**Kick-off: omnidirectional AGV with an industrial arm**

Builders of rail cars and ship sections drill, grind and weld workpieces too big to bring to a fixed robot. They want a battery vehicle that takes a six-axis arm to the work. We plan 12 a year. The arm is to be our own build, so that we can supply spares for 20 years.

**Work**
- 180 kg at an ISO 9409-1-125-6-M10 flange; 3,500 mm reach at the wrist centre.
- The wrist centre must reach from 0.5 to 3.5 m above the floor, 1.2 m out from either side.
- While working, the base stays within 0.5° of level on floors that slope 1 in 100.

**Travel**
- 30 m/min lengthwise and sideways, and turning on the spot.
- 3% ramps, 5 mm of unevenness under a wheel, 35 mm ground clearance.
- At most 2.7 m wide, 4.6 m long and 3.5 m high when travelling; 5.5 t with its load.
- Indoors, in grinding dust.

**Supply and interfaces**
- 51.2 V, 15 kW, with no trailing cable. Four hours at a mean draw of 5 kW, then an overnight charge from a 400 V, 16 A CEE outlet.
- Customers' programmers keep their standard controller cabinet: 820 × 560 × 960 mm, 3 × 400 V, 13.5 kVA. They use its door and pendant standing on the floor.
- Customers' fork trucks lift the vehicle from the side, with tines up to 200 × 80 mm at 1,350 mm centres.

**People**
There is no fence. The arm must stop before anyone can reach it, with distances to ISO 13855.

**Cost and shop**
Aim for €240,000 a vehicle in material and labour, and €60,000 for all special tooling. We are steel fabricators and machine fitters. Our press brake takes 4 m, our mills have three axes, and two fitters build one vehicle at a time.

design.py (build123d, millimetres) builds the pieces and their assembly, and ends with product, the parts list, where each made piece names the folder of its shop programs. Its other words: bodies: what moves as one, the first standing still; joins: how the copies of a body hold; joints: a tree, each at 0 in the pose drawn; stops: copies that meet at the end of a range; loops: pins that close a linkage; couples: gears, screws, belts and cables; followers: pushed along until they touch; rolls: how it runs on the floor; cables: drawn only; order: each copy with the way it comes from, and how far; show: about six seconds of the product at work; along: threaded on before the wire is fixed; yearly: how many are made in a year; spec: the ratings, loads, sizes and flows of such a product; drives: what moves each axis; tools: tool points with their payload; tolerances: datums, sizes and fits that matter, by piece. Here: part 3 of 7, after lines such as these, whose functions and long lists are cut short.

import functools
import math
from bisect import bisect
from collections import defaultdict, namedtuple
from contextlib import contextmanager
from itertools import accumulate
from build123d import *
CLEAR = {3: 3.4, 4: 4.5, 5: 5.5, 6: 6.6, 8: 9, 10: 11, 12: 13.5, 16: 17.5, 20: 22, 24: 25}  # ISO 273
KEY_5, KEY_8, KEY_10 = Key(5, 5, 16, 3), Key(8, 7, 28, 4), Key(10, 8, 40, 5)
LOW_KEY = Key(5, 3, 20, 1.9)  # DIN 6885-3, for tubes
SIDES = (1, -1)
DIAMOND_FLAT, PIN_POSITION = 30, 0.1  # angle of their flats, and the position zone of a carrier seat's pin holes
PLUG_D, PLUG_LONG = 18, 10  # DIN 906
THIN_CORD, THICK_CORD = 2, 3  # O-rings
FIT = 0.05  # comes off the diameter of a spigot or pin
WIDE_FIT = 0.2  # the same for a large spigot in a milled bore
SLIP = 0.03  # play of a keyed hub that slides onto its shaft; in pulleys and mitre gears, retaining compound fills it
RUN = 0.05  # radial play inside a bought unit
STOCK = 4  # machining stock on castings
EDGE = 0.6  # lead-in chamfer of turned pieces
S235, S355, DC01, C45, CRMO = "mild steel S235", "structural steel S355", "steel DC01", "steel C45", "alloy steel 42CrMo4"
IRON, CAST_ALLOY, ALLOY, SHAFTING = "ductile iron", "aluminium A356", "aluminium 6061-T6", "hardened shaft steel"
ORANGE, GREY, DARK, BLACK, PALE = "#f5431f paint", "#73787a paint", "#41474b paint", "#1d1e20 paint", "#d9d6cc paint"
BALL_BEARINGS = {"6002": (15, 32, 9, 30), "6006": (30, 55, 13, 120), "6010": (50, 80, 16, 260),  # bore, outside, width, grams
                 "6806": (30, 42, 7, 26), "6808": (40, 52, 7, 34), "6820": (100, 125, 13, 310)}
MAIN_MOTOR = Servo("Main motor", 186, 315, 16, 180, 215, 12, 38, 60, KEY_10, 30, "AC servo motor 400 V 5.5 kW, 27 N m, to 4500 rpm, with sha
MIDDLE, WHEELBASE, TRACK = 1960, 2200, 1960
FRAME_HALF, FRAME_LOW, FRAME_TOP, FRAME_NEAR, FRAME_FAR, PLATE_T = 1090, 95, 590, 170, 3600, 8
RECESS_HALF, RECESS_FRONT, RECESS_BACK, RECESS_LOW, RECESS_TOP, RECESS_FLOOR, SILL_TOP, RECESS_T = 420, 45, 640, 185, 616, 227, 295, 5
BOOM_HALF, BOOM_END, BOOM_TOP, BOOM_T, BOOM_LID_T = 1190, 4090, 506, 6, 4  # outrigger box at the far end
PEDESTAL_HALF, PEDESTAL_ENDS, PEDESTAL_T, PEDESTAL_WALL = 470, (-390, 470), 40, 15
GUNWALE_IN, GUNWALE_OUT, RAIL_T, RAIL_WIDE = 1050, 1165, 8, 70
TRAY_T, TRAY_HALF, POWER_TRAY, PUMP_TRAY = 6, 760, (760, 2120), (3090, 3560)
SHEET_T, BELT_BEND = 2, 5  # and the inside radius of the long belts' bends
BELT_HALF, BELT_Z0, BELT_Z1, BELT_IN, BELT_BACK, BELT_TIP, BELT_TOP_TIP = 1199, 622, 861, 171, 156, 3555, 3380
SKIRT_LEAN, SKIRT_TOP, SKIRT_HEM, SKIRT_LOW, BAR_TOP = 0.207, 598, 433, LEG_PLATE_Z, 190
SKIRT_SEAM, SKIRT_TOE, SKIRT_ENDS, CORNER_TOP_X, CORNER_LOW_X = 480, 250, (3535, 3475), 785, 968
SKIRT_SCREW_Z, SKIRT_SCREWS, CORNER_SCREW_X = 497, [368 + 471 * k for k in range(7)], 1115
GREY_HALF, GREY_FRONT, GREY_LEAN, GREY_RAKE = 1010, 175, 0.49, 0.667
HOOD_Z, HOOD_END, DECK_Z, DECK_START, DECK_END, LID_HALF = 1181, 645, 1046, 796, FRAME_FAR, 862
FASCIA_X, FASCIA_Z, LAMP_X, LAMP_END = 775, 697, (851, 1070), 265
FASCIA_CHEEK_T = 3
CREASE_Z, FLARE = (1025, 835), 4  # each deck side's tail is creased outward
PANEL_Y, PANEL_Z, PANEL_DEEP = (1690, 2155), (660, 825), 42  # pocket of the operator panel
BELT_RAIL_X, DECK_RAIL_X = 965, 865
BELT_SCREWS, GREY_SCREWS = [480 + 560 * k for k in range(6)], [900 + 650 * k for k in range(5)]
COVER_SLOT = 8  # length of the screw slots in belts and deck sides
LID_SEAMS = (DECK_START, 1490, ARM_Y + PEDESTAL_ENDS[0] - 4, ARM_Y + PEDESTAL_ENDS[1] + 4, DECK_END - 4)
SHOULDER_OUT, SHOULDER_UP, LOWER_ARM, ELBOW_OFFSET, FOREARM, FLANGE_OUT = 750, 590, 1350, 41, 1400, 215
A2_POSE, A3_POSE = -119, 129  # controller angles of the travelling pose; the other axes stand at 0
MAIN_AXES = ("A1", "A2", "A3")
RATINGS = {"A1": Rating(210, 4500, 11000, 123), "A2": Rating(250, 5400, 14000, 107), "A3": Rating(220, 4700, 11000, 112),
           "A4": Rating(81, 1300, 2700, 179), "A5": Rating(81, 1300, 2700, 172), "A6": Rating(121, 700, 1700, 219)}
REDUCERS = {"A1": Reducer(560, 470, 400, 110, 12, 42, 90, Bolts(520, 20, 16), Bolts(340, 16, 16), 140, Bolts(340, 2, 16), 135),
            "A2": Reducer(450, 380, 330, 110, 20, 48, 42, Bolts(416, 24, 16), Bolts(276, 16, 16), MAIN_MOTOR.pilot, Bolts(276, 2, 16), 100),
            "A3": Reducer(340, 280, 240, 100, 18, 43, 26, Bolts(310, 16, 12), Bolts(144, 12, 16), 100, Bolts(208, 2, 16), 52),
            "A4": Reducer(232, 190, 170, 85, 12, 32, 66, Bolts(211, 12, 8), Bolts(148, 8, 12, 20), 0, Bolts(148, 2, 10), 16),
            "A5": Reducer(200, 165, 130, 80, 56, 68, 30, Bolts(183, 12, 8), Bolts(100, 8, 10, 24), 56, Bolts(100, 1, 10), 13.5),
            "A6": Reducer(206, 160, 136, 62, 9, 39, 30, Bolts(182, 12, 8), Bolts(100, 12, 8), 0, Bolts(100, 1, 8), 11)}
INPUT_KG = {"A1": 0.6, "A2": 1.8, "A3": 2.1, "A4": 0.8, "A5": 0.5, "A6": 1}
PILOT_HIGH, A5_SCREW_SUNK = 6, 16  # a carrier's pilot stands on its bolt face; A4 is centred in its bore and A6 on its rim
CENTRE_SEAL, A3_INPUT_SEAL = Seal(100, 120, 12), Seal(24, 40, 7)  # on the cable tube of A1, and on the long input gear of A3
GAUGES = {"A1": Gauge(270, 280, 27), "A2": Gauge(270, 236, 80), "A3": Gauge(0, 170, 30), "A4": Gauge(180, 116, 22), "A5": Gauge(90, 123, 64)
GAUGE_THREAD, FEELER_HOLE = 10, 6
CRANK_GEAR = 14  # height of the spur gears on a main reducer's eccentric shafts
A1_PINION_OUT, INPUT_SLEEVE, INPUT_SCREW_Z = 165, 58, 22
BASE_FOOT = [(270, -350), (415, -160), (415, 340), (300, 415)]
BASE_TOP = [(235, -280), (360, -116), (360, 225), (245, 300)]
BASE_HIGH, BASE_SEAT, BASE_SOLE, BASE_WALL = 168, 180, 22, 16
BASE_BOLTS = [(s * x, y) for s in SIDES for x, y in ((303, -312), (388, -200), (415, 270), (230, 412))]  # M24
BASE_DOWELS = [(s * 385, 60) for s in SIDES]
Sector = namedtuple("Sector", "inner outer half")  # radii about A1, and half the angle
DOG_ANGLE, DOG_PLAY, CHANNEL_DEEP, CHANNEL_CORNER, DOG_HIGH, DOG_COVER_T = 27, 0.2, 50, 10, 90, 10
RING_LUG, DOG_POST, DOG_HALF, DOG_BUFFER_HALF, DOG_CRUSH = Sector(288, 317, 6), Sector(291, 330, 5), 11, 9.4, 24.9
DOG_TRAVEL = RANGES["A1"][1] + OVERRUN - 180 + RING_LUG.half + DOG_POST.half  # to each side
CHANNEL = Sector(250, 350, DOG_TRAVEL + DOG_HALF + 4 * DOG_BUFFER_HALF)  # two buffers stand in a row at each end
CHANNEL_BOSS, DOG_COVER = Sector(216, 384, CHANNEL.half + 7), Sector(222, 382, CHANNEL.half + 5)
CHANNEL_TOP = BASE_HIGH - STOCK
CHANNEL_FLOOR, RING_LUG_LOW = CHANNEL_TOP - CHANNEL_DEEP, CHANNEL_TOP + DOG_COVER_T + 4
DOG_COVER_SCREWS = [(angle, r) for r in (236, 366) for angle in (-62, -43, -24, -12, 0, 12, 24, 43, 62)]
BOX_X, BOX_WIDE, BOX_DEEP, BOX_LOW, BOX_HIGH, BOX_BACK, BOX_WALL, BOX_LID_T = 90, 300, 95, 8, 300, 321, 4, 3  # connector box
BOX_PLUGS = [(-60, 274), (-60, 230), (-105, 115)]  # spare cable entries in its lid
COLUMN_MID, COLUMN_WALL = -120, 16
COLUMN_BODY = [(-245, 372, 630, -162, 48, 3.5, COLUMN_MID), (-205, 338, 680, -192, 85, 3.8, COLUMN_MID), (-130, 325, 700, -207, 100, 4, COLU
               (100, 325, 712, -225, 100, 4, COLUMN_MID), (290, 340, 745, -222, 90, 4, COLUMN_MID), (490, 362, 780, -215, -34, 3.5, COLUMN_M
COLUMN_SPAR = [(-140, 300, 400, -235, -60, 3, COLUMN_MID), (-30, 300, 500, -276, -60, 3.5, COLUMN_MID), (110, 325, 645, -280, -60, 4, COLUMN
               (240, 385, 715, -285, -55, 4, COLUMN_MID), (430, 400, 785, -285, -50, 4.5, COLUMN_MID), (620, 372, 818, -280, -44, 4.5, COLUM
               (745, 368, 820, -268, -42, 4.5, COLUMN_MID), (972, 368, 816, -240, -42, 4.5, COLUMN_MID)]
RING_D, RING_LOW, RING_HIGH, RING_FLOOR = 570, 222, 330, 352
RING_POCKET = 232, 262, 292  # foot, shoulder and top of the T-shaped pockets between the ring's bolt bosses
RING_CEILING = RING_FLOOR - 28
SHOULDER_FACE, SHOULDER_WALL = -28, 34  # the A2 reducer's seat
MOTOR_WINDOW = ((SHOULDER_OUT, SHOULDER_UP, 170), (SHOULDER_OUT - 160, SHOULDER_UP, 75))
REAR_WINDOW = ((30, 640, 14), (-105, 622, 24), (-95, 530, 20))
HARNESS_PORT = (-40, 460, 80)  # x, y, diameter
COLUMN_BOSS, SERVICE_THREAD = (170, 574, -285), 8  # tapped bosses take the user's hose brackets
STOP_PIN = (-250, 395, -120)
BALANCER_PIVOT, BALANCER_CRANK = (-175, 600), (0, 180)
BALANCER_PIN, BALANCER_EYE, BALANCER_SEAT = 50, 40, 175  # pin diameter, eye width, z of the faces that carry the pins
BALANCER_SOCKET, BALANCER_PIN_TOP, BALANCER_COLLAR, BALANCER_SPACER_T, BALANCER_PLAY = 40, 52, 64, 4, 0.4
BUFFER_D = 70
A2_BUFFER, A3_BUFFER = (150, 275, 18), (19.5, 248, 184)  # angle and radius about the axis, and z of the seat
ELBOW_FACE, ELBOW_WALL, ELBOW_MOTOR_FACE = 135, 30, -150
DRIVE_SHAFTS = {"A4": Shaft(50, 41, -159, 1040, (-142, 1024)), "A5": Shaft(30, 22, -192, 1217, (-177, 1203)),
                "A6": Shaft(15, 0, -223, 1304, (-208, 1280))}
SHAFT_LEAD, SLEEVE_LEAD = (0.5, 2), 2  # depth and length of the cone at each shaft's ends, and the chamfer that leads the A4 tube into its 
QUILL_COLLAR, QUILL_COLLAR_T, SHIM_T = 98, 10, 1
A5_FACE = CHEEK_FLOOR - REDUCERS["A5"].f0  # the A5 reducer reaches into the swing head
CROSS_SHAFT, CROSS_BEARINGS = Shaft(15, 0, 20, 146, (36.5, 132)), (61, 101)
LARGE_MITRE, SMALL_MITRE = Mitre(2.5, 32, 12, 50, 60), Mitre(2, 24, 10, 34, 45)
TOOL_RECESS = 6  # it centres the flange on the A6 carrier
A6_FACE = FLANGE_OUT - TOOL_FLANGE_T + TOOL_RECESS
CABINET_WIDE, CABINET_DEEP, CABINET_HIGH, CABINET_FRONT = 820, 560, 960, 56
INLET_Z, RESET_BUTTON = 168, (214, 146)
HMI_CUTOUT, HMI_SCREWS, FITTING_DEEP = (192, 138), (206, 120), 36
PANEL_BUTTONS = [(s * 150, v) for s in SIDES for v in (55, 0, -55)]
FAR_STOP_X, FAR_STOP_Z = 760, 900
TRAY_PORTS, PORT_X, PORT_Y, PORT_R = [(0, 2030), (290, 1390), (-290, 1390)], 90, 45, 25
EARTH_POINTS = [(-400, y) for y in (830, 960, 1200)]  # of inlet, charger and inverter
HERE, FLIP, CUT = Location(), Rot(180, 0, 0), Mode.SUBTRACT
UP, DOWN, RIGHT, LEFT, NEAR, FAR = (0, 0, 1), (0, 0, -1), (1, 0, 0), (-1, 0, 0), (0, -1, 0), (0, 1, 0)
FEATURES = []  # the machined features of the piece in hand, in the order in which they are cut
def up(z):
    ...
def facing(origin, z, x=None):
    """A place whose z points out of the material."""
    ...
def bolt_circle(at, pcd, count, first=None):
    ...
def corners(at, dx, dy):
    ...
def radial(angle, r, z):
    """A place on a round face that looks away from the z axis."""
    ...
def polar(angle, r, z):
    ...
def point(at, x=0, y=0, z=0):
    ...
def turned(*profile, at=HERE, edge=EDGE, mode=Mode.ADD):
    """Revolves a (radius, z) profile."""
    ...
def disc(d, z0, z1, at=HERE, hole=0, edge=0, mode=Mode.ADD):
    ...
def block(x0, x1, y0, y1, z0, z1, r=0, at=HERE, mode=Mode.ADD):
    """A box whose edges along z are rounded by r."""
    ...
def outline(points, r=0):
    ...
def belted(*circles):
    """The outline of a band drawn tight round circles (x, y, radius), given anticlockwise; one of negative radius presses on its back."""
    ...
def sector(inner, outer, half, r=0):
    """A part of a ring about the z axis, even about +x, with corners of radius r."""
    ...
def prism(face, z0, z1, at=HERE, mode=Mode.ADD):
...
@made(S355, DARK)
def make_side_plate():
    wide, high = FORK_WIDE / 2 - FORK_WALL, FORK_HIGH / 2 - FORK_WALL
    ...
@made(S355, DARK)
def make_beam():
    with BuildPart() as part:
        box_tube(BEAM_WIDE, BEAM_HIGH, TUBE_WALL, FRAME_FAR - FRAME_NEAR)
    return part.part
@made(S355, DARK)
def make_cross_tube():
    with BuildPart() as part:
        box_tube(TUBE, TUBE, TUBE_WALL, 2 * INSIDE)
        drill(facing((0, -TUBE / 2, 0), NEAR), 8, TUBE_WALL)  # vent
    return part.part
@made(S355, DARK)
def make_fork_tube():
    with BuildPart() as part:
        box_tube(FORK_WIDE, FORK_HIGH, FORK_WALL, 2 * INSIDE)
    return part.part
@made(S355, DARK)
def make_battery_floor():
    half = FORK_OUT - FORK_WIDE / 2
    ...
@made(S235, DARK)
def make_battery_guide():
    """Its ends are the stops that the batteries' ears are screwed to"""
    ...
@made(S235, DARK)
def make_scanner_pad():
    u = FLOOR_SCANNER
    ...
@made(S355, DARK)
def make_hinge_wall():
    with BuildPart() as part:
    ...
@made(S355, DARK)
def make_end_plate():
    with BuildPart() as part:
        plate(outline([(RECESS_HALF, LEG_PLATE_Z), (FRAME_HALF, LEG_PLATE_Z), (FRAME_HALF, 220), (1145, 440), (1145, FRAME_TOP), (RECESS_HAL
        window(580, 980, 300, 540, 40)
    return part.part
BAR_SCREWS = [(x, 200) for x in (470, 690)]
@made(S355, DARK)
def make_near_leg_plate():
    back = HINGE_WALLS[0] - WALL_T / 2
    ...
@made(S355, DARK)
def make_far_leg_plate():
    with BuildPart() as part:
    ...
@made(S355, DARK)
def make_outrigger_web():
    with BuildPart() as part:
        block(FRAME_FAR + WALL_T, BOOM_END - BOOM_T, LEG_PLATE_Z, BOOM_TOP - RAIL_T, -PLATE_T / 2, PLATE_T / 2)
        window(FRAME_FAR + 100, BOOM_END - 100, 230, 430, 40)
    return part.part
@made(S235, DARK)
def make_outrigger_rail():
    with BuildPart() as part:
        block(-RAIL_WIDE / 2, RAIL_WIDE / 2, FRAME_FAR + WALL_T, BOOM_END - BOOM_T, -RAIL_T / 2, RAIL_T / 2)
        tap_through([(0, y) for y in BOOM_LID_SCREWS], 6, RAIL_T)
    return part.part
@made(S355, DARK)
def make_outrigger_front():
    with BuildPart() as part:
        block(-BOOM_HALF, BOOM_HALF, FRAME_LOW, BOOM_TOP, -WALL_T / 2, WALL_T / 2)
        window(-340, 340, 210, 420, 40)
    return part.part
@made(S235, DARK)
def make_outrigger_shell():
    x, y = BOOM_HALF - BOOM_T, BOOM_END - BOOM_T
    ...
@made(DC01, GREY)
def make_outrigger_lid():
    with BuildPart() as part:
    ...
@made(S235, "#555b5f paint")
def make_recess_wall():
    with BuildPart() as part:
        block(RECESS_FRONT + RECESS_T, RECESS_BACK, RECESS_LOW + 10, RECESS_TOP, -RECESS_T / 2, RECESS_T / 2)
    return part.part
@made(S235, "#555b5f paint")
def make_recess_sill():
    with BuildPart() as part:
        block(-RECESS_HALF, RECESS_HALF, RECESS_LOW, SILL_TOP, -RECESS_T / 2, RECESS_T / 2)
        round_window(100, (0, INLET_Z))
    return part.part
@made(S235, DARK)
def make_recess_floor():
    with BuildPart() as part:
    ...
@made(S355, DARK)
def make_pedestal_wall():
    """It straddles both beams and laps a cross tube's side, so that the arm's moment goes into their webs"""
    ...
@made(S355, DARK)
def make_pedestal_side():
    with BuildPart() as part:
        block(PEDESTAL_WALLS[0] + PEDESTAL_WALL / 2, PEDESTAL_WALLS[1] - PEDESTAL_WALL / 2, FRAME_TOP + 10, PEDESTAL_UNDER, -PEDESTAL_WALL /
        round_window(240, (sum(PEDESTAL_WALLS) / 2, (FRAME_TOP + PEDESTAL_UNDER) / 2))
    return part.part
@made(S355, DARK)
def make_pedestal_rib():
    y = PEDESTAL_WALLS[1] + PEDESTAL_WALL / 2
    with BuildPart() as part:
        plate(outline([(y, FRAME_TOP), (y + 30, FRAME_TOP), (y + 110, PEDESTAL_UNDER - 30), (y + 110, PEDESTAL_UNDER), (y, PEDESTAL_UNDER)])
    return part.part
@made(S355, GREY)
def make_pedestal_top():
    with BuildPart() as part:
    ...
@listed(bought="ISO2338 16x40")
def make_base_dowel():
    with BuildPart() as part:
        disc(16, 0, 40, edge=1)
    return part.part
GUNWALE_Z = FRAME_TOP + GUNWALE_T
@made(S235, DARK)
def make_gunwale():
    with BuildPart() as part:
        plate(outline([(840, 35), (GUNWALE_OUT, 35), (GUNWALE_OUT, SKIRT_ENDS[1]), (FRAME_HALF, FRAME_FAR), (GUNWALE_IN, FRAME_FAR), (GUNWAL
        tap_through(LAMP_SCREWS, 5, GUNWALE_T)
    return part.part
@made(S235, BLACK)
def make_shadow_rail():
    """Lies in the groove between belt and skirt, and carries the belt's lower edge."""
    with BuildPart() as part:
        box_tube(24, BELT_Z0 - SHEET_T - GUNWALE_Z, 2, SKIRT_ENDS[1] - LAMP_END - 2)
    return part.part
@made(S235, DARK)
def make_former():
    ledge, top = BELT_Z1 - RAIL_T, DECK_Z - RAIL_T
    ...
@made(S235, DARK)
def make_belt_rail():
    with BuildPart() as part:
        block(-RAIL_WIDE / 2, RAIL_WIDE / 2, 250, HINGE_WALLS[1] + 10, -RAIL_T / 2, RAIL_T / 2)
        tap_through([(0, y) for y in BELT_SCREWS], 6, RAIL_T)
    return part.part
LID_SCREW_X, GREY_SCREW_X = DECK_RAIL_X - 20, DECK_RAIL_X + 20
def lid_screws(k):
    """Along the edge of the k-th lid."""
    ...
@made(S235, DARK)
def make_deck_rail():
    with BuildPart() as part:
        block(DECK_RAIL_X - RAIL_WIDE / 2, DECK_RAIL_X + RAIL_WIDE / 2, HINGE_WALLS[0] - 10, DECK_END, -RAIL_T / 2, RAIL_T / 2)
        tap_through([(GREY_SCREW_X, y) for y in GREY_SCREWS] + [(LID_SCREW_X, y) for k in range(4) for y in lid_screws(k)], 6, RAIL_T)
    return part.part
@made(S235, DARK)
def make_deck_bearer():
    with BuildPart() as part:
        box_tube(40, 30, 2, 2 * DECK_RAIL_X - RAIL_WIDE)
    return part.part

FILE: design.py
@made(S235, DARK)
def make_power_tray():
    with BuildPart() as part:
        block(-TRAY_HALF, TRAY_HALF, *POWER_TRAY, -TRAY_T / 2, TRAY_T / 2, r=20)
        for x, y in TRAY_PORTS:
            window(x - PORT_X, x + PORT_X, y - PORT_Y, y + PORT_Y, PORT_R)
        tap_through(feet_on("Power tray"), 6, TRAY_T)
        tap_through(EARTH_POINTS, 6, TRAY_T)
        tap_through([point(at)[:2] for at in BOARD_POSTS], 3, TRAY_T)
    return part.part


@made(S235, DARK)
def make_pump_tray():
    with BuildPart() as part:
        block(-TRAY_HALF, TRAY_HALF, *PUMP_TRAY, -TRAY_T / 2, TRAY_T / 2, r=20)
        tap_through(feet_on("Pump tray"), 6, TRAY_T)
    return part.part


def skirt_in(z):
    """How far the skirt lies inside the belt's edge."""
    return (BELT_Z0 - z) * SKIRT_LEAN


def skirt_screw(y, side=1):
    return facing((side * (BELT_HALF - skirt_in(SKIRT_SCREW_Z)), y, SKIRT_SCREW_Z), (side, 0, -SKIRT_LEAN), (side * SKIRT_LEAN, 0, 1))


def corner_screw(side=1):
    return facing((side * CORNER_SCREW_X, skirt_in(SKIRT_SCREW_Z), SKIRT_SCREW_Z), (0, -1, -SKIRT_LEAN), (0, -SKIRT_LEAN, 1))


def skirt_post(gap):
    """Square to the skirt; its mitred foot is welded to the frame."""
    lean = math.degrees(math.atan(SKIRT_LEAN))
    long = gap / math.cos(math.radians(lean))
    FEATURES.append(dict(kind="section", section=dict(type="round", d=25), span=(-long, 0), mitre=-lean))
    disc(25, -long - 10, 0)
    block(-30, 30, -30, 30, -30, 0, at=up(-long) * Rot(0, lean, 0), mode=CUT)
    tap(HERE, 10, 20)


@made(S235, DARK)
def make_side_post():
    with BuildPart() as part:
        skirt_post(BELT_HALF - skirt_in(SKIRT_SCREW_Z) - FRAME_HALF)
    return part.part


@made(S235, DARK)
def make_corner_post():
    with BuildPart() as part:
        skirt_post(FRAME_NEAR - PLATE_T - skirt_in(SKIRT_SCREW_Z))
    return part.part


# ======== Vehicle: covers ========
def on_skirt(y, z):
    return BELT_HALF - skirt_in(z), y, z


def on_end_skirt(x, z):
    return x, skirt_in(z), z


def belt_rise(z):
    return (z - BELT_Z0) / (BELT_Z1 - BELT_Z0)


def on_belt(y, z):
    return BELT_HALF - BELT_IN * belt_rise(z), y, z


def on_end_belt(x, z):
    return x, BELT_BACK * belt_rise(z), z


def on_grey(y, z):
    return GREY_HALF - (z - BELT_Z1) * GREY_LEAN, y, z


def grey_front(z):
    return GREY_FRONT + (z - BELT_Z1) * GREY_RAKE


def punch(places, d):
    disc(d, -5, 5, places, mode=CUT)


def screw_row(x, ys, z):
    """A long cover's M6 holes: the middle one is round and places it, the others are slots along the row."""
    places = [Pos(x, y, z) for y in ys]
    punch(places.pop((len(ys) - 1) // 2), CLEAR[6])
    with BuildSketch() as plan:
        SlotOverall(COVER_SLOT, CLEAR[6], rotation=90)
    for at in places:
        prism(plan.sketch.face(), -5, 5, at, CUT)

@made(DC01, ORANGE)
def make_right_skirt():
    a, b = on_skirt(SKIRT_SEAM, SKIRT_TOP), on_skirt(SKIRT_ENDS[0], SKIRT_TOP)
    c, d = on_skirt(SKIRT_ENDS[1], SKIRT_HEM), on_skirt(SKIRT_SEAM, SKIRT_HEM)
    with BuildPart() as part:
        folded(SHEET_T, RIGHT, [a, b, c, d], [a, b, (GUNWALE_OUT + 1, *b[1:]), (GUNWALE_OUT + 1, *a[1:])], [c, d, (FRAME_HALF + 1, *d[1:]), (FRAME_HALF + 1, *c[1:])], relief=3)
        punch([skirt_screw(y) for y in SKIRT_SCREWS[1:]], CLEAR[10])
    return part.part


@made(DC01, ORANGE)
def make_left_skirt():
    return mirror(make_right_skirt(), Plane.YZ)


@made(DC01, ORANGE)
def make_right_corner_cover():
    high, low, seam = GUNWALE_Z - 0.5, SKIRT_LOW - SHEET_T, SKIRT_SEAM - 0.5
    top, foot = on_skirt(skirt_in(high), high), on_skirt(skirt_in(low), low)
    a, b = on_end_skirt(CORNER_TOP_X, high), on_end_skirt(CORNER_LOW_X, low)
    back = Vector(0, 1, SKIRT_LEAN) * 24
    beside_lamp = [on_end_skirt(x, z) for x, z in ((CORNER_TOP_X + 3, high), (FASCIA_X + FASCIA_CHEEK_T, BELT_Z0), (LAMP_X[0] - 1, BELT_Z0), (LAMP_X[0] - 1, high))]
    with BuildPart() as part:
        folded(SHEET_T, NEAR, [top, foot, b, a, *beside_lamp], [top, foot, on_skirt(SKIRT_TOE, low), on_skirt(seam, SKIRT_HEM - SHEET_T), on_skirt(seam, high)],
               [a, b, Vector(b) + back, Vector(a) + back])
        punch([skirt_screw(SKIRT_SCREWS[0]), corner_screw()], CLEAR[10])
    return part.part


@made(DC01, ORANGE)
def make_left_corner_cover():
    return mirror(make_right_corner_cover(), Plane.YZ)


def on_bar(x, z):
    return facing(on_end_skirt(x, z), (0, -1, -SKIRT_LEAN), RIGHT)


def corner_edge(z):
    return CORNER_LOW_X + (CORNER_TOP_X - CORNER_LOW_X) * (z - SKIRT_LOW) / (GUNWALE_Z - SKIRT_LOW) - 4


@made(DC01, ORANGE)
def make_end_bar():
    half = [(corner_edge(SKIRT_LOW) - 2, SKIRT_LOW), (corner_edge(BAR_TOP), BAR_TOP), (70, BAR_TOP), (45, INLET_Z + 45)]
    face = [on_end_skirt(x, z) for x, z in half] + [on_end_skirt(-x, z) for x, z in half[::-1]]
    flange = [(half[0][0] - 10, 150, SKIRT_LOW), (715, 225, SKIRT_LOW)]
    with BuildPart() as part:
        folded(SHEET_T, NEAR, face, [face[-1], face[0], *flange, *[(-x, y, z) for x, y, z in flange[::-1]]])
        punch([Pos(s * x, y, SKIRT_LOW) for s in SIDES for x, y in BAR_SCREWS], CLEAR[8])
        punch(on_bar(0, INLET_Z), 56)
        punch(on_bar(*RESET_BUTTON), 22.3)
    return part.part


PANEL_FOLDS = ((128, 135), (128, 275), (155, 415), (54, RECESS_TOP))  # (y, z) up the dark end panels


def end_sensor(side=1):
    (y0, z0), (y1, z1) = PANEL_FOLDS[2:]
    return facing((side * 610, y0 + 0.44 * (y1 - y0), z0 + 0.44 * (z1 - z0)), (0, z0 - z1, y1 - y0), RIGHT)


@made(DC01, "#555b5f paint")
def make_right_end_panel():
    wide = (950, 960, 930, 800)
    edges = [((RECESS_HALF, y, z), (x, y, z)) for x, (y, z) in zip(wide, PANEL_FOLDS)]
    with BuildPart() as part:
        folded(SHEET_T, NEAR, *[[*low, *high[::-1]] for low, high in zip(edges, edges[1:])])
        punch(end_sensor(), 18.2)
    return part.part


@made(DC01, "#555b5f paint")
def make_left_end_panel():
    return mirror(make_right_end_panel(), Plane.YZ)


PANEL_AT = facing(on_belt(sum(PANEL_Y) / 2, sum(PANEL_Z) / 2), (BELT_Z1 - BELT_Z0, 0, BELT_IN), FAR)
PANEL_HALF = ((PANEL_Y[1] - PANEL_Y[0]) / 2, (PANEL_Z[1] - PANEL_Z[0]) / 2 * math.hypot(1, BELT_IN / (BELT_Z1 - BELT_Z0)))
LEFT_STOP = facing((-PANEL_AT.position.X, MIDDLE, PANEL_AT.position.Z), (BELT_Z0 - BELT_Z1, 0, BELT_IN), NEAR)
FAR_STOPS = [facing((s * FAR_STOP_X, DECK_END, FAR_STOP_Z), FAR, LEFT) for s in SIDES]


def side_belt():
    a, b, c, d = on_belt(0, BELT_Z0), on_belt(BELT_TIP, BELT_Z0), on_belt(BELT_TOP_TIP, BELT_Z1), on_belt(BELT_BACK, BELT_Z1)
    ledge, lip = BELT_RAIL_X - 25, GUNWALE_OUT - 22
    folded(SHEET_T, RIGHT, [a, b, c, d], [c, d, (ledge, BELT_BACK + d[0] - ledge, BELT_Z1), (ledge, BELT_TOP_TIP - 40, BELT_Z1)], [a, b, (lip, BELT_TIP, BELT_Z0), (lip, 62, BELT_Z0)], r=BELT_BEND)
    screw_row(BELT_RAIL_X, BELT_SCREWS, BELT_Z1)


@made(DC01, ORANGE)
def make_right_belt():
    with BuildPart() as part:
        side_belt()
        block(-PANEL_HALF[0], PANEL_HALF[0], -PANEL_HALF[1], PANEL_HALF[1], -5, 5, r=3, at=PANEL_AT, mode=CUT)
    return part.part


@made(DC01, ORANGE)
def make_left_belt():
    with BuildPart() as part:
        side_belt()
        punch(PANEL_AT * Pos(MIDDLE - PANEL_AT.position.Y, 0, 0), 22.3)
    return mirror(part.part, Plane.YZ)


@made(DC01, ORANGE)
def make_panel_pocket():
    x, y, z = PANEL_HALF[0] + SHEET_T, PANEL_HALF[1] + SHEET_T, -PANEL_DEEP - SHEET_T
    floor = [(-x, -y, z), (x, -y, z), (x, y, z), (-x, y, z)]
    walls = []
    for a, b in zip(floor, floor[1:] + floor[:1]):
        gap = (Vector(b) - Vector(a)).normalized() * (SHEET_T + 0.3)
        lift = [Vector(0, 0, h) for h in (SHEET_T, -z)]
        walls.append([a, b, *[Vector(b) - gap + h for h in lift], *[Vector(a) + gap + h for h in lift[::-1]]])
    with BuildPart() as part:
        folded(SHEET_T, UP, floor, *walls, relief=3 * SHEET_T)
        block(-HMI_CUTOUT[0] / 2, HMI_CUTOUT[0] / 2, -HMI_CUTOUT[1] / 2, HMI_CUTOUT[1] / 2, z - 1, z + 3, r=2, mode=CUT)
        punch([Pos(u, v, z) for u, v in PANEL_BUTTONS], 22.3)
        punch(corners(up(z), *HMI_SCREWS), CLEAR[3])
    return part.part


FASCIA_Y = BELT_BACK * belt_rise(FASCIA_Z)


def fascia_button(side=1):
    return facing((side * 603, FASCIA_Y, 655), NEAR, RIGHT)


@made(DC01, ORANGE)
def make_right_end_belt():
    inner, low, lamp_top = RECESS_HALF - 5, BELT_Z0 + 3, BELT_Z0 + 26
    tip = on_belt(0, low + BELT_BEND)[0]
    a, b = on_end_belt(inner, FASCIA_Z), on_end_belt(FASCIA_X, FASCIA_Z)
    c, d = on_end_belt(BELT_HALF - BELT_IN, BELT_Z1), on_end_belt(inner, BELT_Z1)
    hem = [on_end_belt(x, z) for x, z in ((FASCIA_X, FASCIA_Z + 3), (FASCIA_X + FASCIA_CHEEK_T, FASCIA_Z + 3), (FASCIA_X + FASCIA_CHEEK_T, low), (LAMP_X[0], low), (LAMP_X[0], lamp_top),
                                          (LAMP_X[1], lamp_top), (LAMP_X[1], low), (tip, low), (tip, low + BELT_BEND))]
    with BuildPart() as part:
        folded(SHEET_T, NEAR, [a, b, *hem, c, d], [a, b, (FASCIA_X, FASCIA_Y, RECESS_TOP + 2), (inner, FASCIA_Y, RECESS_TOP + 2)],
               [c, d, (inner, BELT_BACK + 50, BELT_Z1), (c[0] - 50, BELT_BACK + 50, BELT_Z1)])
        punch(fascia_button(), 22.3)
    return part.part


@made(DC01, ORANGE)
def make_left_end_belt():
    return mirror(make_right_end_belt(), Plane.YZ)


@made(DC01, ORANGE)
def make_fascia_cheek():
    """It closes the step between the upright fascia and the sloping belt."""
    with BuildPart() as part:
        plate(outline([(0, RECESS_TOP + 2), (FASCIA_Y, RECESS_TOP + 2), (FASCIA_Y, FASCIA_Z), (FASCIA_Y - SHEET_T, FASCIA_Z), (0, BELT_Z0 + 3)]), FASCIA_CHEEK_T)
    return part.part


GREY_LOW = BELT_Z1 + SHEET_T
CREASE = [Vector(on_grey(y, z)) for y, z in zip((DECK_END, BELT_TOP_TIP + 2), CREASE_Z)]


def on_flare(y, z):
    """Beyond the crease at a deck side's far end."""
    return CREASE[0] + (Vector(on_grey(y, z)) - CREASE[0]).rotate(Axis((0, 0, 0), CREASE[1] - CREASE[0]), FLARE)


@made(DC01, GREY)
def make_right_deck_side():
    a, b = on_grey(DECK_START + 6, DECK_Z), on_grey(DECK_END, DECK_Z)
    tail = [*CREASE, *[on_flare(end.Y, BELT_Z0 + 4) for end in CREASE[::-1]]]
    lap = HOOD_Z - SHEET_T
    c, d = on_grey(grey_front(lap), lap), on_grey(HOOD_END + 1, lap)
    hood = [(CREASE[1].Y, GREY_LOW), (grey_front(GREY_LOW), GREY_LOW), c[1:], d[1:], (DECK_START, DECK_Z), (DECK_START, DECK_Z - 4), (DECK_START + 6, DECK_Z - 4)]
    with BuildPart() as part:
        folded(SHEET_T, RIGHT, [a, b, *CREASE, *[on_grey(y, z) for y, z in hood]], [a, b, (LID_HALF + 2, *b[1:]), (LID_HALF + 2, *a[1:])],
               [c, d, (d[0] - 30, d[1] - 10, lap), (c[0] - 30, c[1] + 10, lap)], tail, relief=4)
        screw_row(GREY_SCREW_X, GREY_SCREWS, DECK_Z)
    return part.part


@made(DC01, GREY)
def make_left_deck_side():
    return mirror(make_right_deck_side(), Plane.YZ)


HOOD_LINE = ((grey_front(GREY_LOW), GREY_LOW), (grey_front(HOOD_Z), HOOD_Z), (HOOD_END, HOOD_Z), (DECK_START - 3, DECK_Z + 2.7))


@made(DC01, GREY)
def make_right_hood():
    edges = [((RECESS_HALF - 5, y, z), on_grey(y, z)) for y, z in HOOD_LINE]
    with BuildPart() as part:
        folded(SHEET_T, NEAR, *[[*low, *high[::-1]] for low, high in zip(edges, edges[1:])])
    return part.part


@made(DC01, GREY)
def make_left_hood():
    return mirror(make_right_hood(), Plane.YZ)


def lid_holes(k, sides=SIDES):
    return [(s * LID_SCREW_X, y) for s in sides for y in lid_screws(k)]


@made(DC01, GREY)
def make_cabinet_lid():
    """It has no openings, as the arm parks its tool over it; the inverter's air comes up through the open frame and leaves by the far end cover"""
    half = [(RECESS_HALF - 8, CABINET_FRONT + CABINET_DEEP + 3), (RECESS_HALF - 8, LID_SEAMS[0]), (LID_HALF, LID_SEAMS[0]), (LID_HALF, LID_SEAMS[1] - 1)]
    with BuildPart() as part:
        plate(outline([*half, *[(-x, y) for x, y in half[::-1]]], 3), SHEET_T)
        round_window(CLEAR[6], *lid_holes(0))
    return part.part


def deck_lid(k, inner=-LID_HALF, sides=SIDES):
    block(inner, LID_HALF, LID_SEAMS[k] + 1, LID_SEAMS[k + 1] - 1, -SHEET_T / 2, SHEET_T / 2, r=3)
    round_window(CLEAR[6], *lid_holes(k, sides))


@made(DC01, GREY)
def make_middle_lid():
    with BuildPart() as part:
        deck_lid(1)
    return part.part


@made(DC01, GREY)
def make_pedestal_lid():
    with BuildPart() as part:
        deck_lid(2, PEDESTAL_HALF + 3, (1,))
    return part.part


@made(DC01, GREY)
def make_pump_lid():
    with BuildPart() as part:
        deck_lid(3)
    return part.part


@made(DC01, GREY)
def make_far_end_cover():
    half = [(FRAME_HALF, BOOM_TOP), (FRAME_HALF, GUNWALE_Z), *[(x + 1, z) for x, _, z in (on_flare(DECK_END, BELT_Z0 + 4), CREASE[0], on_grey(0, DECK_Z + SHEET_T))]]
    with BuildPart() as part:
        plate(outline([*half, *[(-x, z) for x, z in half[::-1]]]), SHEET_T)
        block(-5, 5, -70, 70, -5, 5, r=4, at=[Pos(x, FAR_STOP_Z, 0) for x in range(-600, 601, 30)], mode=CUT)  # air outlet
        round_window(22.3, *[(s * FAR_STOP_X, FAR_STOP_Z) for s in SIDES])
    return part.part


# ======== Arm: reducers ========
ALONG = facing((0, 0, 0), RIGHT, DOWN)  # z along a link's x, y as the link's
UPRIGHT = facing((0, 0, 0), FAR, RIGHT)  # z along a link's y


def pattern(at, bolts):
    if bolts.step:
        return [at * Rot(0, 0, 90 * s + (k - (bolts.count - 2) / 4) * bolts.step) * Pos(bolts.pcd / 2, 0, 0) for s in SIDES for k in range(bolts.count // 2)]
    return bolt_circle(at, bolts.pcd, bolts.count)


def set_screw_hole(d, hub, shaft, z):
    drill(opposite_key(hub, z), d, (hub - shaft) / 2 + 1)


def set_screw_thread(d, hub, shaft, z):
    return threads([opposite_key(hub, z)], d, (hub - shaft) / 2 + 1)


def reducer_track(r, gap):
    """Where carrier and case meet: two main bearings with the pin ring between them."""
    land, ring = r.carrier / 2 + gap, r.carrier / 2 - 6 + gap
    return [(land, 0.35 * r.long + gap), (ring, 0.35 * r.long + gap), (ring, 0.7 * r.long - gap), (land, 0.7 * r.long - gap), (land, r.long)]


def crank_gears(r):
    """Three eccentric shafts with their spur gears."""
    shafts = bolt_circle(HERE, r.carrier / 2, 3)
    disc(r.carrier / 2 - r.bore + 1, r.long + 2, r.long + CRANK_GEAR - 2, shafts)
    disc(30, r.long, r.long + CRANK_GEAR, shafts)


def carrier_dowels(axis, at):
    dowels = REDUCERS[axis].dowels
    return bolt_circle(at, dowels.pcd, dowels.count, 180), dowels.d


def carrier_seat(axis, at, core=0, depth=PILOT_HIGH + 2):
    """The bore that centres a carrier on its link, and the holes of the dowels that clock it."""
    bore(at, REDUCERS[axis].pilot, depth, core=core, lead=1)
    dowel_holes(*carrier_dowels(axis, at))


def seat_tolerances(axis, at):
    """A carrier seat's two pin holes are placed from its face and from the bore that takes the pilot or the quill."""
    r, (holes, _) = REDUCERS[axis], carrier_dowels(axis, at)
    return {"datums": [point(at, y=r.dowels.pcd / 2), point(at, (r.pilot or QUILL_COLLAR) / 2, z=-PILOT_HIGH / 2)],
            "features": [{"at": point(hole, z=-PILOT_HIGH), "size": "H7", "position": PIN_POSITION} for hole in holes]}


def feeler_reach(axis):
    """From a gauge cartridge's seat to the carrier."""
    r, gauge = REDUCERS[axis], GAUGES[axis]
    return gauge.r - r.carrier / 2 + 6 * (0.35 * r.long < gauge.z < 0.7 * r.long)


A1_DRAIN, CASE_RING = radial(252, REDUCERS["A1"].flange / 2, GAUGES["A1"].z), 10  # a main case's O-ring lies so far from its end


@functools.cache
def make_reducer_case(axis):
    r, gauge = REDUCERS[axis], radial(*GAUGES[axis])
    spigot, start = (r.body - (WIDE_FIT if r.body > 250 else 2 * FIT)) / 2, r.f0 if axis == "A6" else 3
    with BuildPart() as part:
        turned((r.carrier / 2 + RUN, start), *reducer_track(r, RUN), (spigot, r.long), (spigot, start), edge=0)
        disc(r.flange, r.f0, r.f1, hole=r.body - 4, edge=1)
        drill(pattern(up(r.f1), r.case_bolts), CLEAR[r.case_bolts.d], r.f1 - r.f0)
        drill(gauge, FEELER_HOLE, feeler_reach(axis) + 1)
        if 2 * GAUGES[axis].r == r.flange:
            drill(gauge, GAUGE_THREAD, 10)
        if axis in MAIN_AXES:
            ring_groove(r.body, THICK_CORD, r.long - CASE_RING)
        if axis == "A1":
            drill(A1_DRAIN, PLUG_D, PLUG_LONG + 4)
            drill(A1_DRAIN, 10, feeler_reach(axis) + 1)
        if axis == "A6":
            drill(pattern(up(r.f0) * FLIP, r.case_bolts), 15, 11)
        if axis == "A2":  # the cycloid stage that drives the pin ring
            disc(r.carrier + 2, 0.8 * r.long + RUN, r.long, hole=r.bore)
            crank_gears(r)
    return part.part


@functools.cache
def make_reducer_carrier(axis):
    r, bolts = REDUCERS[axis], REDUCERS[axis].carrier_bolts
    with BuildPart() as part:
        turned((r.bore / 2, 0), (r.carrier / 2, 0), *reducer_track(r, 0), (r.bore / 2, r.long), edge=0)
        if r.pilot:
            disc(r.pilot - FIT, -PILOT_HIGH, 2, hole=r.bore, edge=EDGE)
        if axis in ("A2", "A5"):
            ring_groove(r.pilot, THIN_CORD, -PILOT_HIGH / 2)
        if axis == "A1":  # centre gear, and the tube that keeps the oil from the cables
            disc(2 * A1_PINION_OUT - INPUT_SLEEVE - 1, r.long, r.long + CRANK_GEAR + 6, hole=r.bore)
            disc(CENTRE_SEAL.shaft, r.long, RING_CEILING + CENTRE_SEAL.wide + 4 - BASE_SEAT, hole=r.bore, edge=1.5)
        elif axis == "A2":
            disc(r.carrier + 2, 0.8 * r.long, r.long, mode=CUT)
            disc(INPUT_SLEEVE + 4, -PILOT_HIGH, 42, mode=CUT)
        elif axis == "A3":
            crank_gears(r)
            disc(A3_INPUT_SEAL.outside, -PILOT_HIGH, A3_INPUT_SEAL.wide - PILOT_HIGH, mode=CUT)
        else:  # room for the input's eccentric
            disc(r.bore + 10, 0.5 * r.long - RUN, 0.8 * r.long + RUN, mode=CUT)
        if axis == "A6":
            disc(r.carrier + 1, 0, TOOL_RECESS, hole=r.carrier - FIT, mode=CUT)
        dowel_holes(*carrier_dowels(axis, FLIP))
        drill(Rot(0, 0, {"A2": -A2_POSE, "A3": A3_POSE}.get(axis, 0)) * radial(*GAUGES[axis]), FEELER_HOLE, feeler_reach(axis) + 0.5, blind=True)  # mastering notch
        if axis == "A5":
            drill(pattern(up(r.long), bolts), CLEAR[bolts.d], r.long)
            drill(pattern(up(r.long), bolts), 18, A5_SCREW_SUNK)
        else:
            drill(pattern(FLIP, bolts), bolts.d, 2.2 * bolts.d)
    return part.part


def motor_behind(axis):
    """How far a main motor's flange lies from the carrier's bolt face."""
    return {"A1": RING_FLOOR - BASE_SEAT, "A2": SHOULDER_WALL, "A3": ELBOW_FACE - ELBOW_MOTOR_FACE}[axis]


@functools.cache
def make_reducer_input(axis):
    """Input gear or shaft; those of A1 to A3 start at the motor's flange."""
    r, m = REDUCERS[axis], MAIN_MOTOR
    with BuildPart() as part:
        if axis == "A1":
            disc(INPUT_SLEEVE, 8, motor_behind(axis) - r.long - 2, hole=m.shaft + SLIP, edge=EDGE)
            keyway(m.key, m.shaft, 8, m.reach)
        elif axis in ("A2", "A3"):
            disc(INPUT_SLEEVE, 8, m.reach + 12, edge=EDGE)
            disc(r.bore - 2, m.reach, motor_behind(axis) + r.long + CRANK_GEAR - 2)
            disc(m.shaft + SLIP, 8, m.reach, mode=CUT)
            keyway(m.key, m.shaft, 8, m.reach)
        else:
            disc(r.bore - 2 * RUN, 0.3 * r.long, r.long + 3)
            disc(r.bore + 10 - 2 * RUN, 0.5 * r.long, 0.8 * r.long)
            if axis == "A4":
                seat, mouth = (DRIVE_SHAFTS["A4"].d + FIT) / 2, r.long + 3
                turned((0, 0), (seat, 0), (seat, mouth - SLEEVE_LEAD), (seat + SLEEVE_LEAD, mouth), (0, mouth), edge=0, mode=CUT)
                keyway(LOW_KEY, DRIVE_SHAFTS["A4"].d, 0, r.long + 3)
            else:
                end = CROSS_SHAFT.end - A5_FACE if axis == "A5" else A6_FACE - CROSS_SHAFT.start
                disc(CROSS_SHAFT.d, r.long, end, edge=EDGE)
                fitted_key(KEY_5, key_place(CROSS_SHAFT.d, end - 11))
            if axis == "A6":  # shoulder and journal of the bearing behind its mitre gear
                journal, _, wide, _ = BALL_BEARINGS["6006"]
                disc(journal + 5, r.long + 3, A6_FACE - SMALL_MITRE.back - wide)
                disc(journal, r.long + 3, A6_FACE - SMALL_MITRE.back, edge=EDGE)
        if axis in MAIN_AXES:
            set_screw_hole(8, INPUT_SLEEVE, m.shaft, INPUT_SCREW_Z)
    return part.part

def reducer_parts(axis):
    """Enters a reducer in the parts list; gives the names of its case, carrier and input."""
    r, rating = REDUCERS[axis], RATINGS[axis]
    sold_as = f"cycloidal reducer {r.flange} mm, {rating.ratio}:1, {rating.rated} N m, with main bearings, seals and mastering notch" + ", filled for life" * (axis not in MAIN_AXES)
    names = [f"{axis} reducer {part}" for part in ("case", "carrier", "input")]
    masses = 0.35 * r.kg + 10 * (axis == "A2"), 0.64 * r.kg - 10 * (axis == "A2"), INPUT_KG[axis]
    for name, kg, finish in zip(names, masses, ("blackened steel" if axis == "A1" else ORANGE, "blackened steel", "steel")):
        PIECES[name] = {"bought": sold_as, "material": "steel", "finish": finish, "grams": round(kg * 1000)}
    if axis in MAIN_AXES:
        PIECES[names[2]]["threads"] = set_screw_thread(8, INPUT_SLEEVE, MAIN_MOTOR.shaft, INPUT_SCREW_Z)
    if 2 * GAUGES[axis].r == r.flange:
        PIECES[names[0]]["threads"] = threads([radial(*GAUGES[axis])], GAUGE_THREAD, 10) + threads([A1_DRAIN] * (axis == "A1"), PLUG_D, PLUG_LONG + 4)
    if axis != "A5":
        PIECES[names[1]]["threads"] = threads(pattern(FLIP, r.carrier_bolts), r.carrier_bolts.d, 2.2 * r.carrier_bolts.d)
    return names


# ======== Arm: base ========
BOX_SEAT = facing((BOX_X, -BOX_BACK, 0), NEAR, RIGHT)  # y up
BOX_SCREWS = corners(BOX_SEAT * Pos(0, 80, 0), 190, 80)
BOX_PORT = BOX_SEAT * Pos(0, 80, 0)
DOG_AT = Rot(0, 0, 90 + DOG_ANGLE)  # x through the middle of the dog's channel
DOG_BODY, DOG_T = Sector(CHANNEL.inner + DOG_PLAY, CHANNEL.outer - DOG_PLAY, DOG_HALF), CHANNEL_DEEP - 2 * DOG_PLAY
DOG_COVER_HOLES = [polar(angle, r, 0) for angle, r in DOG_COVER_SCREWS]
FORK_SLOTS = [facing((s * 310, -212, 112), (s * 0.8, -0.6, 0), (0.6, s * 0.8, 0)) for s in SIDES]


def base_plan(half, z, inset=0):
    plan = outline([*half, *[(-x, y) for x, y in half[::-1]]], 40)
    return up(z) * (Face(plan.outer_wire().offset_2d(-inset)) if inset else plan)


def drafted_sector(s, top, low, grows):
    """A cast boss of the base, which grows downward by its draft, or a pocket, which shrinks."""
    more = grows * (top - low) * math.tan(math.radians(2))
    foot = sector(s.inner - more, s.outer + more, s.half + math.degrees(more / s.inner), CHANNEL_CORNER + more)
    loft([DOG_AT * up(top) * sector(*s, CHANNEL_CORNER), DOG_AT * up(low) * foot], ruled=True, mode=Mode.ADD if grows > 0 else CUT)


@functools.cache
def arm_base_form():
    with BuildPart() as part:
        loft([base_plan(BASE_FOOT, -STOCK), base_plan(BASE_TOP, BASE_HIGH)], ruled=True)
        for x, y in BASE_BOLTS:
            turned((0, -STOCK), (38, -STOCK), (36, BASE_SOLE + 3), (0, BASE_SOLE + 3), at=Pos(x, y, 0))
        turned((0, BASE_HIGH), (218, BASE_HIGH), (214, BASE_SEAT + STOCK), (0, BASE_SEAT + STOCK))
        drafted_sector(CHANNEL_BOSS, BASE_HIGH, 0, 1)
        drafted_sector(Sector(CHANNEL.inner + 3, CHANNEL.outer - 3, CHANNEL.half - 0.7), BASE_HIGH, CHANNEL_FLOOR + STOCK, -1)
        block(-BOX_WIDE / 2 - 6, BOX_WIDE / 2 + 6, -20, BASE_HIGH, -4, 100, at=BOX_SEAT, mode=CUT)
        block(-115, 115, 22, 138, -50, 0, r=12, at=BOX_SEAT)  # pad of the connector box
    return part.part


@functools.cache
def arm_base_core():
    with BuildPart() as part:
        loft([base_plan(BASE_FOOT, BASE_SOLE, BASE_WALL + 16), base_plan(BASE_TOP, BASE_HIGH - BASE_WALL - 2, BASE_WALL - 6)], ruled=True)
        disc(96, 0, BASE_HIGH, [Pos(x, y, 0) for x, y in BASE_BOLTS], mode=CUT)
        block(-BOX_WIDE / 2 - 22, BOX_WIDE / 2 + 22, 0, BASE_HIGH, -26, 100, at=BOX_SEAT, mode=CUT)
        disc(400, BASE_SEAT - 34 - STOCK, BASE_HIGH, mode=CUT)
        prism(sector(CHANNEL_BOSS.inner, 500, CHANNEL_BOSS.half), CHANNEL_FLOOR - BASE_WALL, BASE_HIGH, DOG_AT, CUT)
        turned((0, -60), (252, -60), (256, BASE_SOLE + 2), (60, BASE_SOLE + 2), (56, BASE_SEAT + 50), (0, BASE_SEAT + 50))
        block(-100, 100, -30, 30, -70, 50, r=26, at=FORK_SLOTS)
        disc(80, -60, 40, BOX_PORT)
    return part.part


@made(IRON, "#2b2e33 paint")
def make_arm_base():
    bolts = REDUCERS["A1"].carrier_bolts
    with BuildPart() as part:
        add(arm_base_form())
        add(arm_base_core(), mode=CUT)
        spot_face(Pos(0, 40, 0) * FLIP, 1040, core=400)
        spot_face(up(BASE_SEAT - 34) * FLIP, 380, core=110)
        spot_face(up(BASE_SEAT), 440, core=110)
        carrier_seat("A1", up(BASE_SEAT) * Rot(0, 0, 90), core=110)
        channel(DOG_AT * up(BASE_HIGH + 1), Sector(DOG_COVER.inner - 2, 430, CHANNEL_BOSS.half + 2), STOCK + 1)  # seat of the dog's cover
        channel(DOG_AT * up(CHANNEL_TOP), CHANNEL, CHANNEL_DEEP)
        tap([DOG_AT * up(CHANNEL_TOP) * at for at in DOG_COVER_HOLES], 10, 22)
        bore([Pos(x, y, 90) for x, y in BASE_BOLTS], 54, 90 - BASE_SOLE)
        drill(pattern(up(BASE_SEAT), bolts), CLEAR[bolts.d], 34)
        drill([Pos(x, y, BASE_SOLE) for x, y in BASE_BOLTS], CLEAR[24], BASE_SOLE)
        ream([Pos(x, y, 0) * FLIP for x, y in BASE_DOWELS], 16, 14, blind=True)
        tap(BOX_SCREWS, 6, 14)
    return part.part


@made(S355, "blackened steel")
def make_stop_dog():
    """It slides greased in the base's channel; the column's lug bears on 26 x 26 of its post"""
    with BuildPart() as part:
        prism(sector(*DOG_BODY), 0, DOG_T)
        prism(sector(*DOG_POST), DOG_T, DOG_HIGH)
    return part.part


@made(S355, "#2b2e33 paint")
def make_dog_cover():
    """It keeps the dog from tipping and the buffers in the channel"""
    with BuildPart() as part:
        prism(sector(*DOG_COVER, CHANNEL_CORNER), 0, DOG_COVER_T)
        prism(sector(DOG_POST.inner - 2, DOG_POST.outer + 2, DOG_TRAVEL + DOG_POST.half + DOG_CRUSH + 1, 5), 0, DOG_COVER_T, mode=CUT)
        disc(CLEAR[10], 0, DOG_COVER_T, DOG_COVER_HOLES, mode=CUT)
    return part.part


@bought("crash buffer of aluminium honeycomb between face sheets, 30 MPa, cut to 98 x 48 x 98, 140 kN over 65 mm", "aluminium", 270, "aluminium")
def make_dog_buffer():
    """Two in a row stand the drive's 37 kN, and take the 11 kJ of the stretched, loaded arm at full speed even if the drive still pushes; they are then renewed"""
    with BuildPart() as part:
        prism(sector(CHANNEL.inner + 1, CHANNEL.outer - 1, DOG_BUFFER_HALF, CHANNEL_CORNER), 0, CHANNEL_DEEP - 2)
    return part.part


BOX_SOCKETS = [facing((-BOX_WIDE / 2, y, BOX_DEEP / 2 + 8), LEFT, UP) for y in (255, 195)]
BOX_LID_SCREWS = corners(Pos(0, (BOX_LOW + BOX_HIGH) / 2, BOX_DEEP), BOX_WIDE - 24, BOX_HIGH - BOX_LOW - 24)
RESOLVER_BOARD = Pos(20, 215, BOX_WALL + 10)
BOX_NAME = "die-cast enclosure 300 x 292 x 98 with motor and data sockets"


@bought(BOX_NAME, BLACK, 2900, "aluminium", threads=threads(BOX_LID_SCREWS, 6, 14) + threads(corners(RESOLVER_BOARD, 150, 90), 3, 9))
def make_connector_box():
    with BuildPart() as part:
        block(-BOX_WIDE / 2, BOX_WIDE / 2, BOX_LOW, BOX_HIGH, 0, BOX_DEEP, r=10)
        block(BOX_WALL - BOX_WIDE / 2, BOX_WIDE / 2 - BOX_WALL, BOX_LOW + BOX_WALL, BOX_HIGH - BOX_WALL, BOX_WALL, BOX_DEEP, r=6, mode=CUT)
        block(-10, 10, -10, 10, -BOX_DEEP + 1, 0, r=6, at=BOX_LID_SCREWS)
        disc(8, -11, 0, corners(RESOLVER_BOARD, 150, 90))
        disc(42, -16, 22, BOX_SOCKETS, edge=2)
        drill(Pos(0, 80, BOX_WALL), 80, BOX_WALL)
        drill(corners(Pos(0, 80, BOX_WALL), 190, 80), CLEAR[6], BOX_WALL)
        drill(BOX_LID_SCREWS, 6, 14)
        drill(corners(RESOLVER_BOARD, 150, 90), 3, 9)
    return part.part


@made("aluminium 5052-H32", BLACK)
def make_connector_box_lid():
    with BuildPart() as part:
        block(-BOX_WIDE / 2, BOX_WIDE / 2, BOX_LOW, BOX_HIGH, BOX_DEEP, BOX_DEEP + BOX_LID_T, r=10)
        disc(CLEAR[6], 0, BOX_LID_T, BOX_LID_SCREWS, mode=CUT)
        punch([Pos(x, y, BOX_DEEP) for x, y in BOX_PLUGS], 20.3)
    return part.part


@bought("blanking plug M20 x 1.5 with gasket", "#85898b plastic", 5, "PA6", threads=threads([HERE], 20, 10, male=True, pitch=1.5))
def make_blanking_plug():
    with BuildPart() as part:
        disc(28, 0, 4, edge=1)
        disc(20, -10, 0, edge=EDGE)
        hexagon(8, 1, 4, mode=CUT)
    return part.part


@bought("resolver-to-digital converter board, 8 channels, 24 V 6 W", "#1f6b3a plastic", 140, "FR4")
def make_resolver_board():
    with BuildPart() as part:
        block(-80, 80, -50, 50, 0, 1.6, r=3)
        block(-7, 7, -44, -32, 1.6, 12, at=[Pos(x, 0, 0) for x in range(-50, 51, 20)])
        block(-12, 12, -8, 16, 1.6, 4)
        block(-76, -60, -12, 12, 1.6, 14)
        drill(corners(up(1.6), 150, 90), CLEAR[3], 1.6)
    return part.part


# ======== Arm: column ========
SHOULDER = Pos(SHOULDER_OUT, SHOULDER_UP, 0)
A1_MOTOR_SEAT = UPRIGHT * Pos(A1_PINION_OUT, 0, RING_FLOOR)
A2_MOTOR_SEAT = SHOULDER * up(SHOULDER_FACE - SHOULDER_WALL) * FLIP
STOP_PIN_SEAT = facing(STOP_PIN, LEFT)
A1_FILLER, A2_BUFFER_SEAT = UPRIGHT * radial(252, RING_D / 2, RING_CEILING - 14), SHOULDER * polar(*A2_BUFFER)
SPAR_ENDS = dict(start=(50, "dome"), end=(222, "z"))


def pin_seat(at):
    """Face, socket and thread for a balancer or buffer pin."""
    spot_face(at, 110)
    bore(at, BALANCER_PIN, BALANCER_SOCKET, lead=1)
    tap(at * up(-BALANCER_SOCKET), 12, 24)


def service_boss(at):
    turned((0, -14), (20, -14), (12, 0), (0, 0), at=at)


@functools.cache
def column_form():
    with BuildPart() as part:
        add(body(COLUMN_BODY))
        add(body(COLUMN_SPAR, **SPAR_ENDS))
        turned((0, RING_LOW - STOCK), (RING_D / 2, RING_LOW - STOCK), (RING_D / 2, RING_HIGH), (RING_D / 2 - 45, RING_FLOOR + 12), (0, RING_FLOOR + 12), at=UPRIGHT, edge=0)
        between_bolts = bolt_circle(UPRIGHT, RING_D, REDUCERS["A1"].case_bolts.count, 0)
        block(-17, 30, -19, 19, *RING_POCKET[1:], r=12, at=between_bolts, mode=CUT)
        block(-10, 30, -9, 9, *RING_POCKET[:2], r=6, at=between_bolts, mode=CUT)
        turned((0, -130), (214, -130), (204, SHOULDER_FACE - 8), (190, SHOULDER_FACE + STOCK), (0, SHOULDER_FACE + STOCK), at=SHOULDER)
        turned((0, 30), (60, 30), (43, BALANCER_SEAT + STOCK), (21, BALANCER_SEAT + STOCK), (19, BALANCER_SEAT - 36), (0, BALANCER_SEAT - 36), at=Pos(*BALANCER_PIVOT, 0))
        block(-150, 128, -128, 128, -20, 335, r=42, at=A1_MOTOR_SEAT)  # wall of the A1 motor's well
        disc(56, -42, 0, STOP_PIN_SEAT)
        service_boss(Pos(COLUMN_BOSS) * FLIP)
        prism(sector(RING_D / 2 - 20, *RING_LUG[1:]), RING_LOW + 2, RING_POCKET[2], UPRIGHT * Rot(0, 0, DOG_ANGLE))  # root of the A1 stop lug
        prism(sector(*RING_LUG), RING_LUG_LOW, RING_LOW + 2, UPRIGHT * Rot(0, 0, DOG_ANGLE))
        turned((0, -95), (50, -95), (44, STOCK), (21, STOCK), (19, -36), (0, -36), at=A2_BUFFER_SEAT)
    return part.part

@functools.cache
def column_core():
    floor = SHOULDER_FACE - SHOULDER_WALL - STOCK
    with BuildPart() as part:
        add(faceted_room(COLUMN_BODY, COLUMN_WALL, start=(22, "flat")))
        add(faceted_room(COLUMN_SPAR[1:], COLUMN_WALL, end=SPAR_ENDS["end"]))
        disc(RING_D + 30, 0, RING_FLOOR + STOCK, UPRIGHT, mode=CUT)
        disc(470, floor, 100, SHOULDER, mode=CUT)
        turned((0, 98), (32, 98), (42, 50), (64, 50), (64, 200), (0, 200), at=Pos(*BALANCER_PIVOT, 0), edge=0, mode=CUT)
        disc(56, -46, 20, STOP_PIN_SEAT, mode=CUT)
        disc(60, -86, 0, A2_BUFFER_SEAT, mode=CUT)
        prism(belted(*MOTOR_WINDOW), -340, floor)
        prism(belted(*REAR_WINDOW), -320, -150)
        disc(MAIN_MOTOR.pilot - 2 * STOCK, floor - 10, 40, SHOULDER)
        block(-136, 114, -114, 114, STOCK, 480, r=28, at=A1_MOTOR_SEAT)
        disc(HARNESS_PORT[2], 0, 160, Pos(*HARNESS_PORT[:2], 0))
        disc(REDUCERS["A1"].body - 2 * STOCK, RING_LOW - 50, RING_CEILING, UPRIGHT)
        disc(REDUCERS["A1"].bore, RING_LOW, RING_FLOOR + 30, UPRIGHT)
    return part.part


@made(IRON, ORANGE)
def make_column():
    a1, a2, m = REDUCERS["A1"], REDUCERS["A2"], MAIN_MOTOR
    underside, shoulder = UPRIGHT * up(RING_LOW) * FLIP, SHOULDER * up(SHOULDER_FACE)
    with BuildPart() as part:
        add(column_form())
        add(column_core(), mode=CUT)
        spot_face(underside, RING_D + 2, core=a1.body - 10)
        bore(underside, a1.body, a1.long - a1.f1 + 3, core=a1.body - 2 * STOCK, lead=1)
        tap(pattern(underside, a1.case_bolts), 16, 30)
        bore(UPRIGHT * up(RING_CEILING) * FLIP, CENTRE_SEAL.outside, CENTRE_SEAL.wide, core=a1.bore, lead=1)
        bore(UPRIGHT * up(RING_CEILING + CENTRE_SEAL.wide) * FLIP, CENTRE_SEAL.shaft + 4, 6, core=a1.bore)
        oil_ports(A1_FILLER, (RING_D - a1.body) / 2 + STOCK + 1)
        pocket(A1_MOTOR_SEAT * up(STOCK), m.side + 4, m.side + 4, STOCK, 12)
        bore(A1_MOTOR_SEAT, m.pilot, 6, lead=1)
        bore(A1_MOTOR_SEAT * up(-6), INPUT_SLEEVE + 6, 23)
        tap(bolt_circle(A1_MOTOR_SEAT, m.pcd, 4), m.screw, 24)
        spot_face(shoulder, 410, core=m.pilot - 10)
        spot_face(A2_MOTOR_SEAT, 304, core=m.pilot - 10)
        bore(A2_MOTOR_SEAT, m.pilot, SHOULDER_WALL + 1, core=m.pilot - 2 * STOCK, lead=1)
        carrier_seat("A2", shoulder, core=m.pilot)  # motor and reducer share one bore
        drill(pattern(shoulder, a2.carrier_bolts), CLEAR[16], SHOULDER_WALL)
        tap(bolt_circle(shoulder, m.pcd, 4), m.screw, SHOULDER_WALL, blind=False)
        pin_seat(Pos(*BALANCER_PIVOT, BALANCER_SEAT))
        pin_seat(A2_BUFFER_SEAT)
        tap(STOP_PIN_SEAT, 16, 30)
        tap(Pos(COLUMN_BOSS) * FLIP, SERVICE_THREAD, 10)
    return part.part


@made(C45, ORANGE)
def make_stop_pin():
    """It keeps the crane's sling from slipping off the column."""
    with BuildPart() as part:
        turned((CLEAR[16] / 2, 0), (23, 0), (23, 100), (13, 100), (13, 55), (CLEAR[16] / 2, 55), edge=1.5)
    return part.part


@made(CRMO, "blackened steel")
def make_balancer_pin():
    """Its head keeps the eye on, and a screw through it draws it into its socket."""
    r, top = (BALANCER_PIN - FIT) / 2, BALANCER_SPACER_T + BALANCER_EYE + BALANCER_PLAY
    with BuildPart() as part:
        turned((CLEAR[12] / 2, -BALANCER_SOCKET), (r, -BALANCER_SOCKET), (r, top), (BALANCER_COLLAR / 2, top),
               (BALANCER_COLLAR / 2, BALANCER_PIN_TOP), (CLEAR[12] / 2, BALANCER_PIN_TOP))
    return part.part


@made("phosphor bronze", "bronze")
def make_balancer_spacer():
    with BuildPart() as part:
        disc(BALANCER_COLLAR, 0, BALANCER_SPACER_T, hole=BALANCER_PIN + 0.4)
    return part.part


@bought("polyurethane buffer sleeve 70 x 50 x 44, 95 Shore A", "black rubber", 100, "TPU")
def make_stop_buffer():
    with BuildPart() as part:
        disc(BUFFER_D, 0, BALANCER_SPACER_T + BALANCER_EYE, hole=BALANCER_PIN - 0.6, edge=1)
    return part.part


BALANCER = "hydropneumatic counterbalance cylinder 80/36 x 400, pulling 40 kN at 100 bar, with bearing eyes"
BALANCER_BARREL, BALANCER_BOTTOM, BALANCER_ROD = (90, 630), 178, 530  # from the eyes, which it lets lie 728 to 1128 apart; A2 asks 745 to 1096
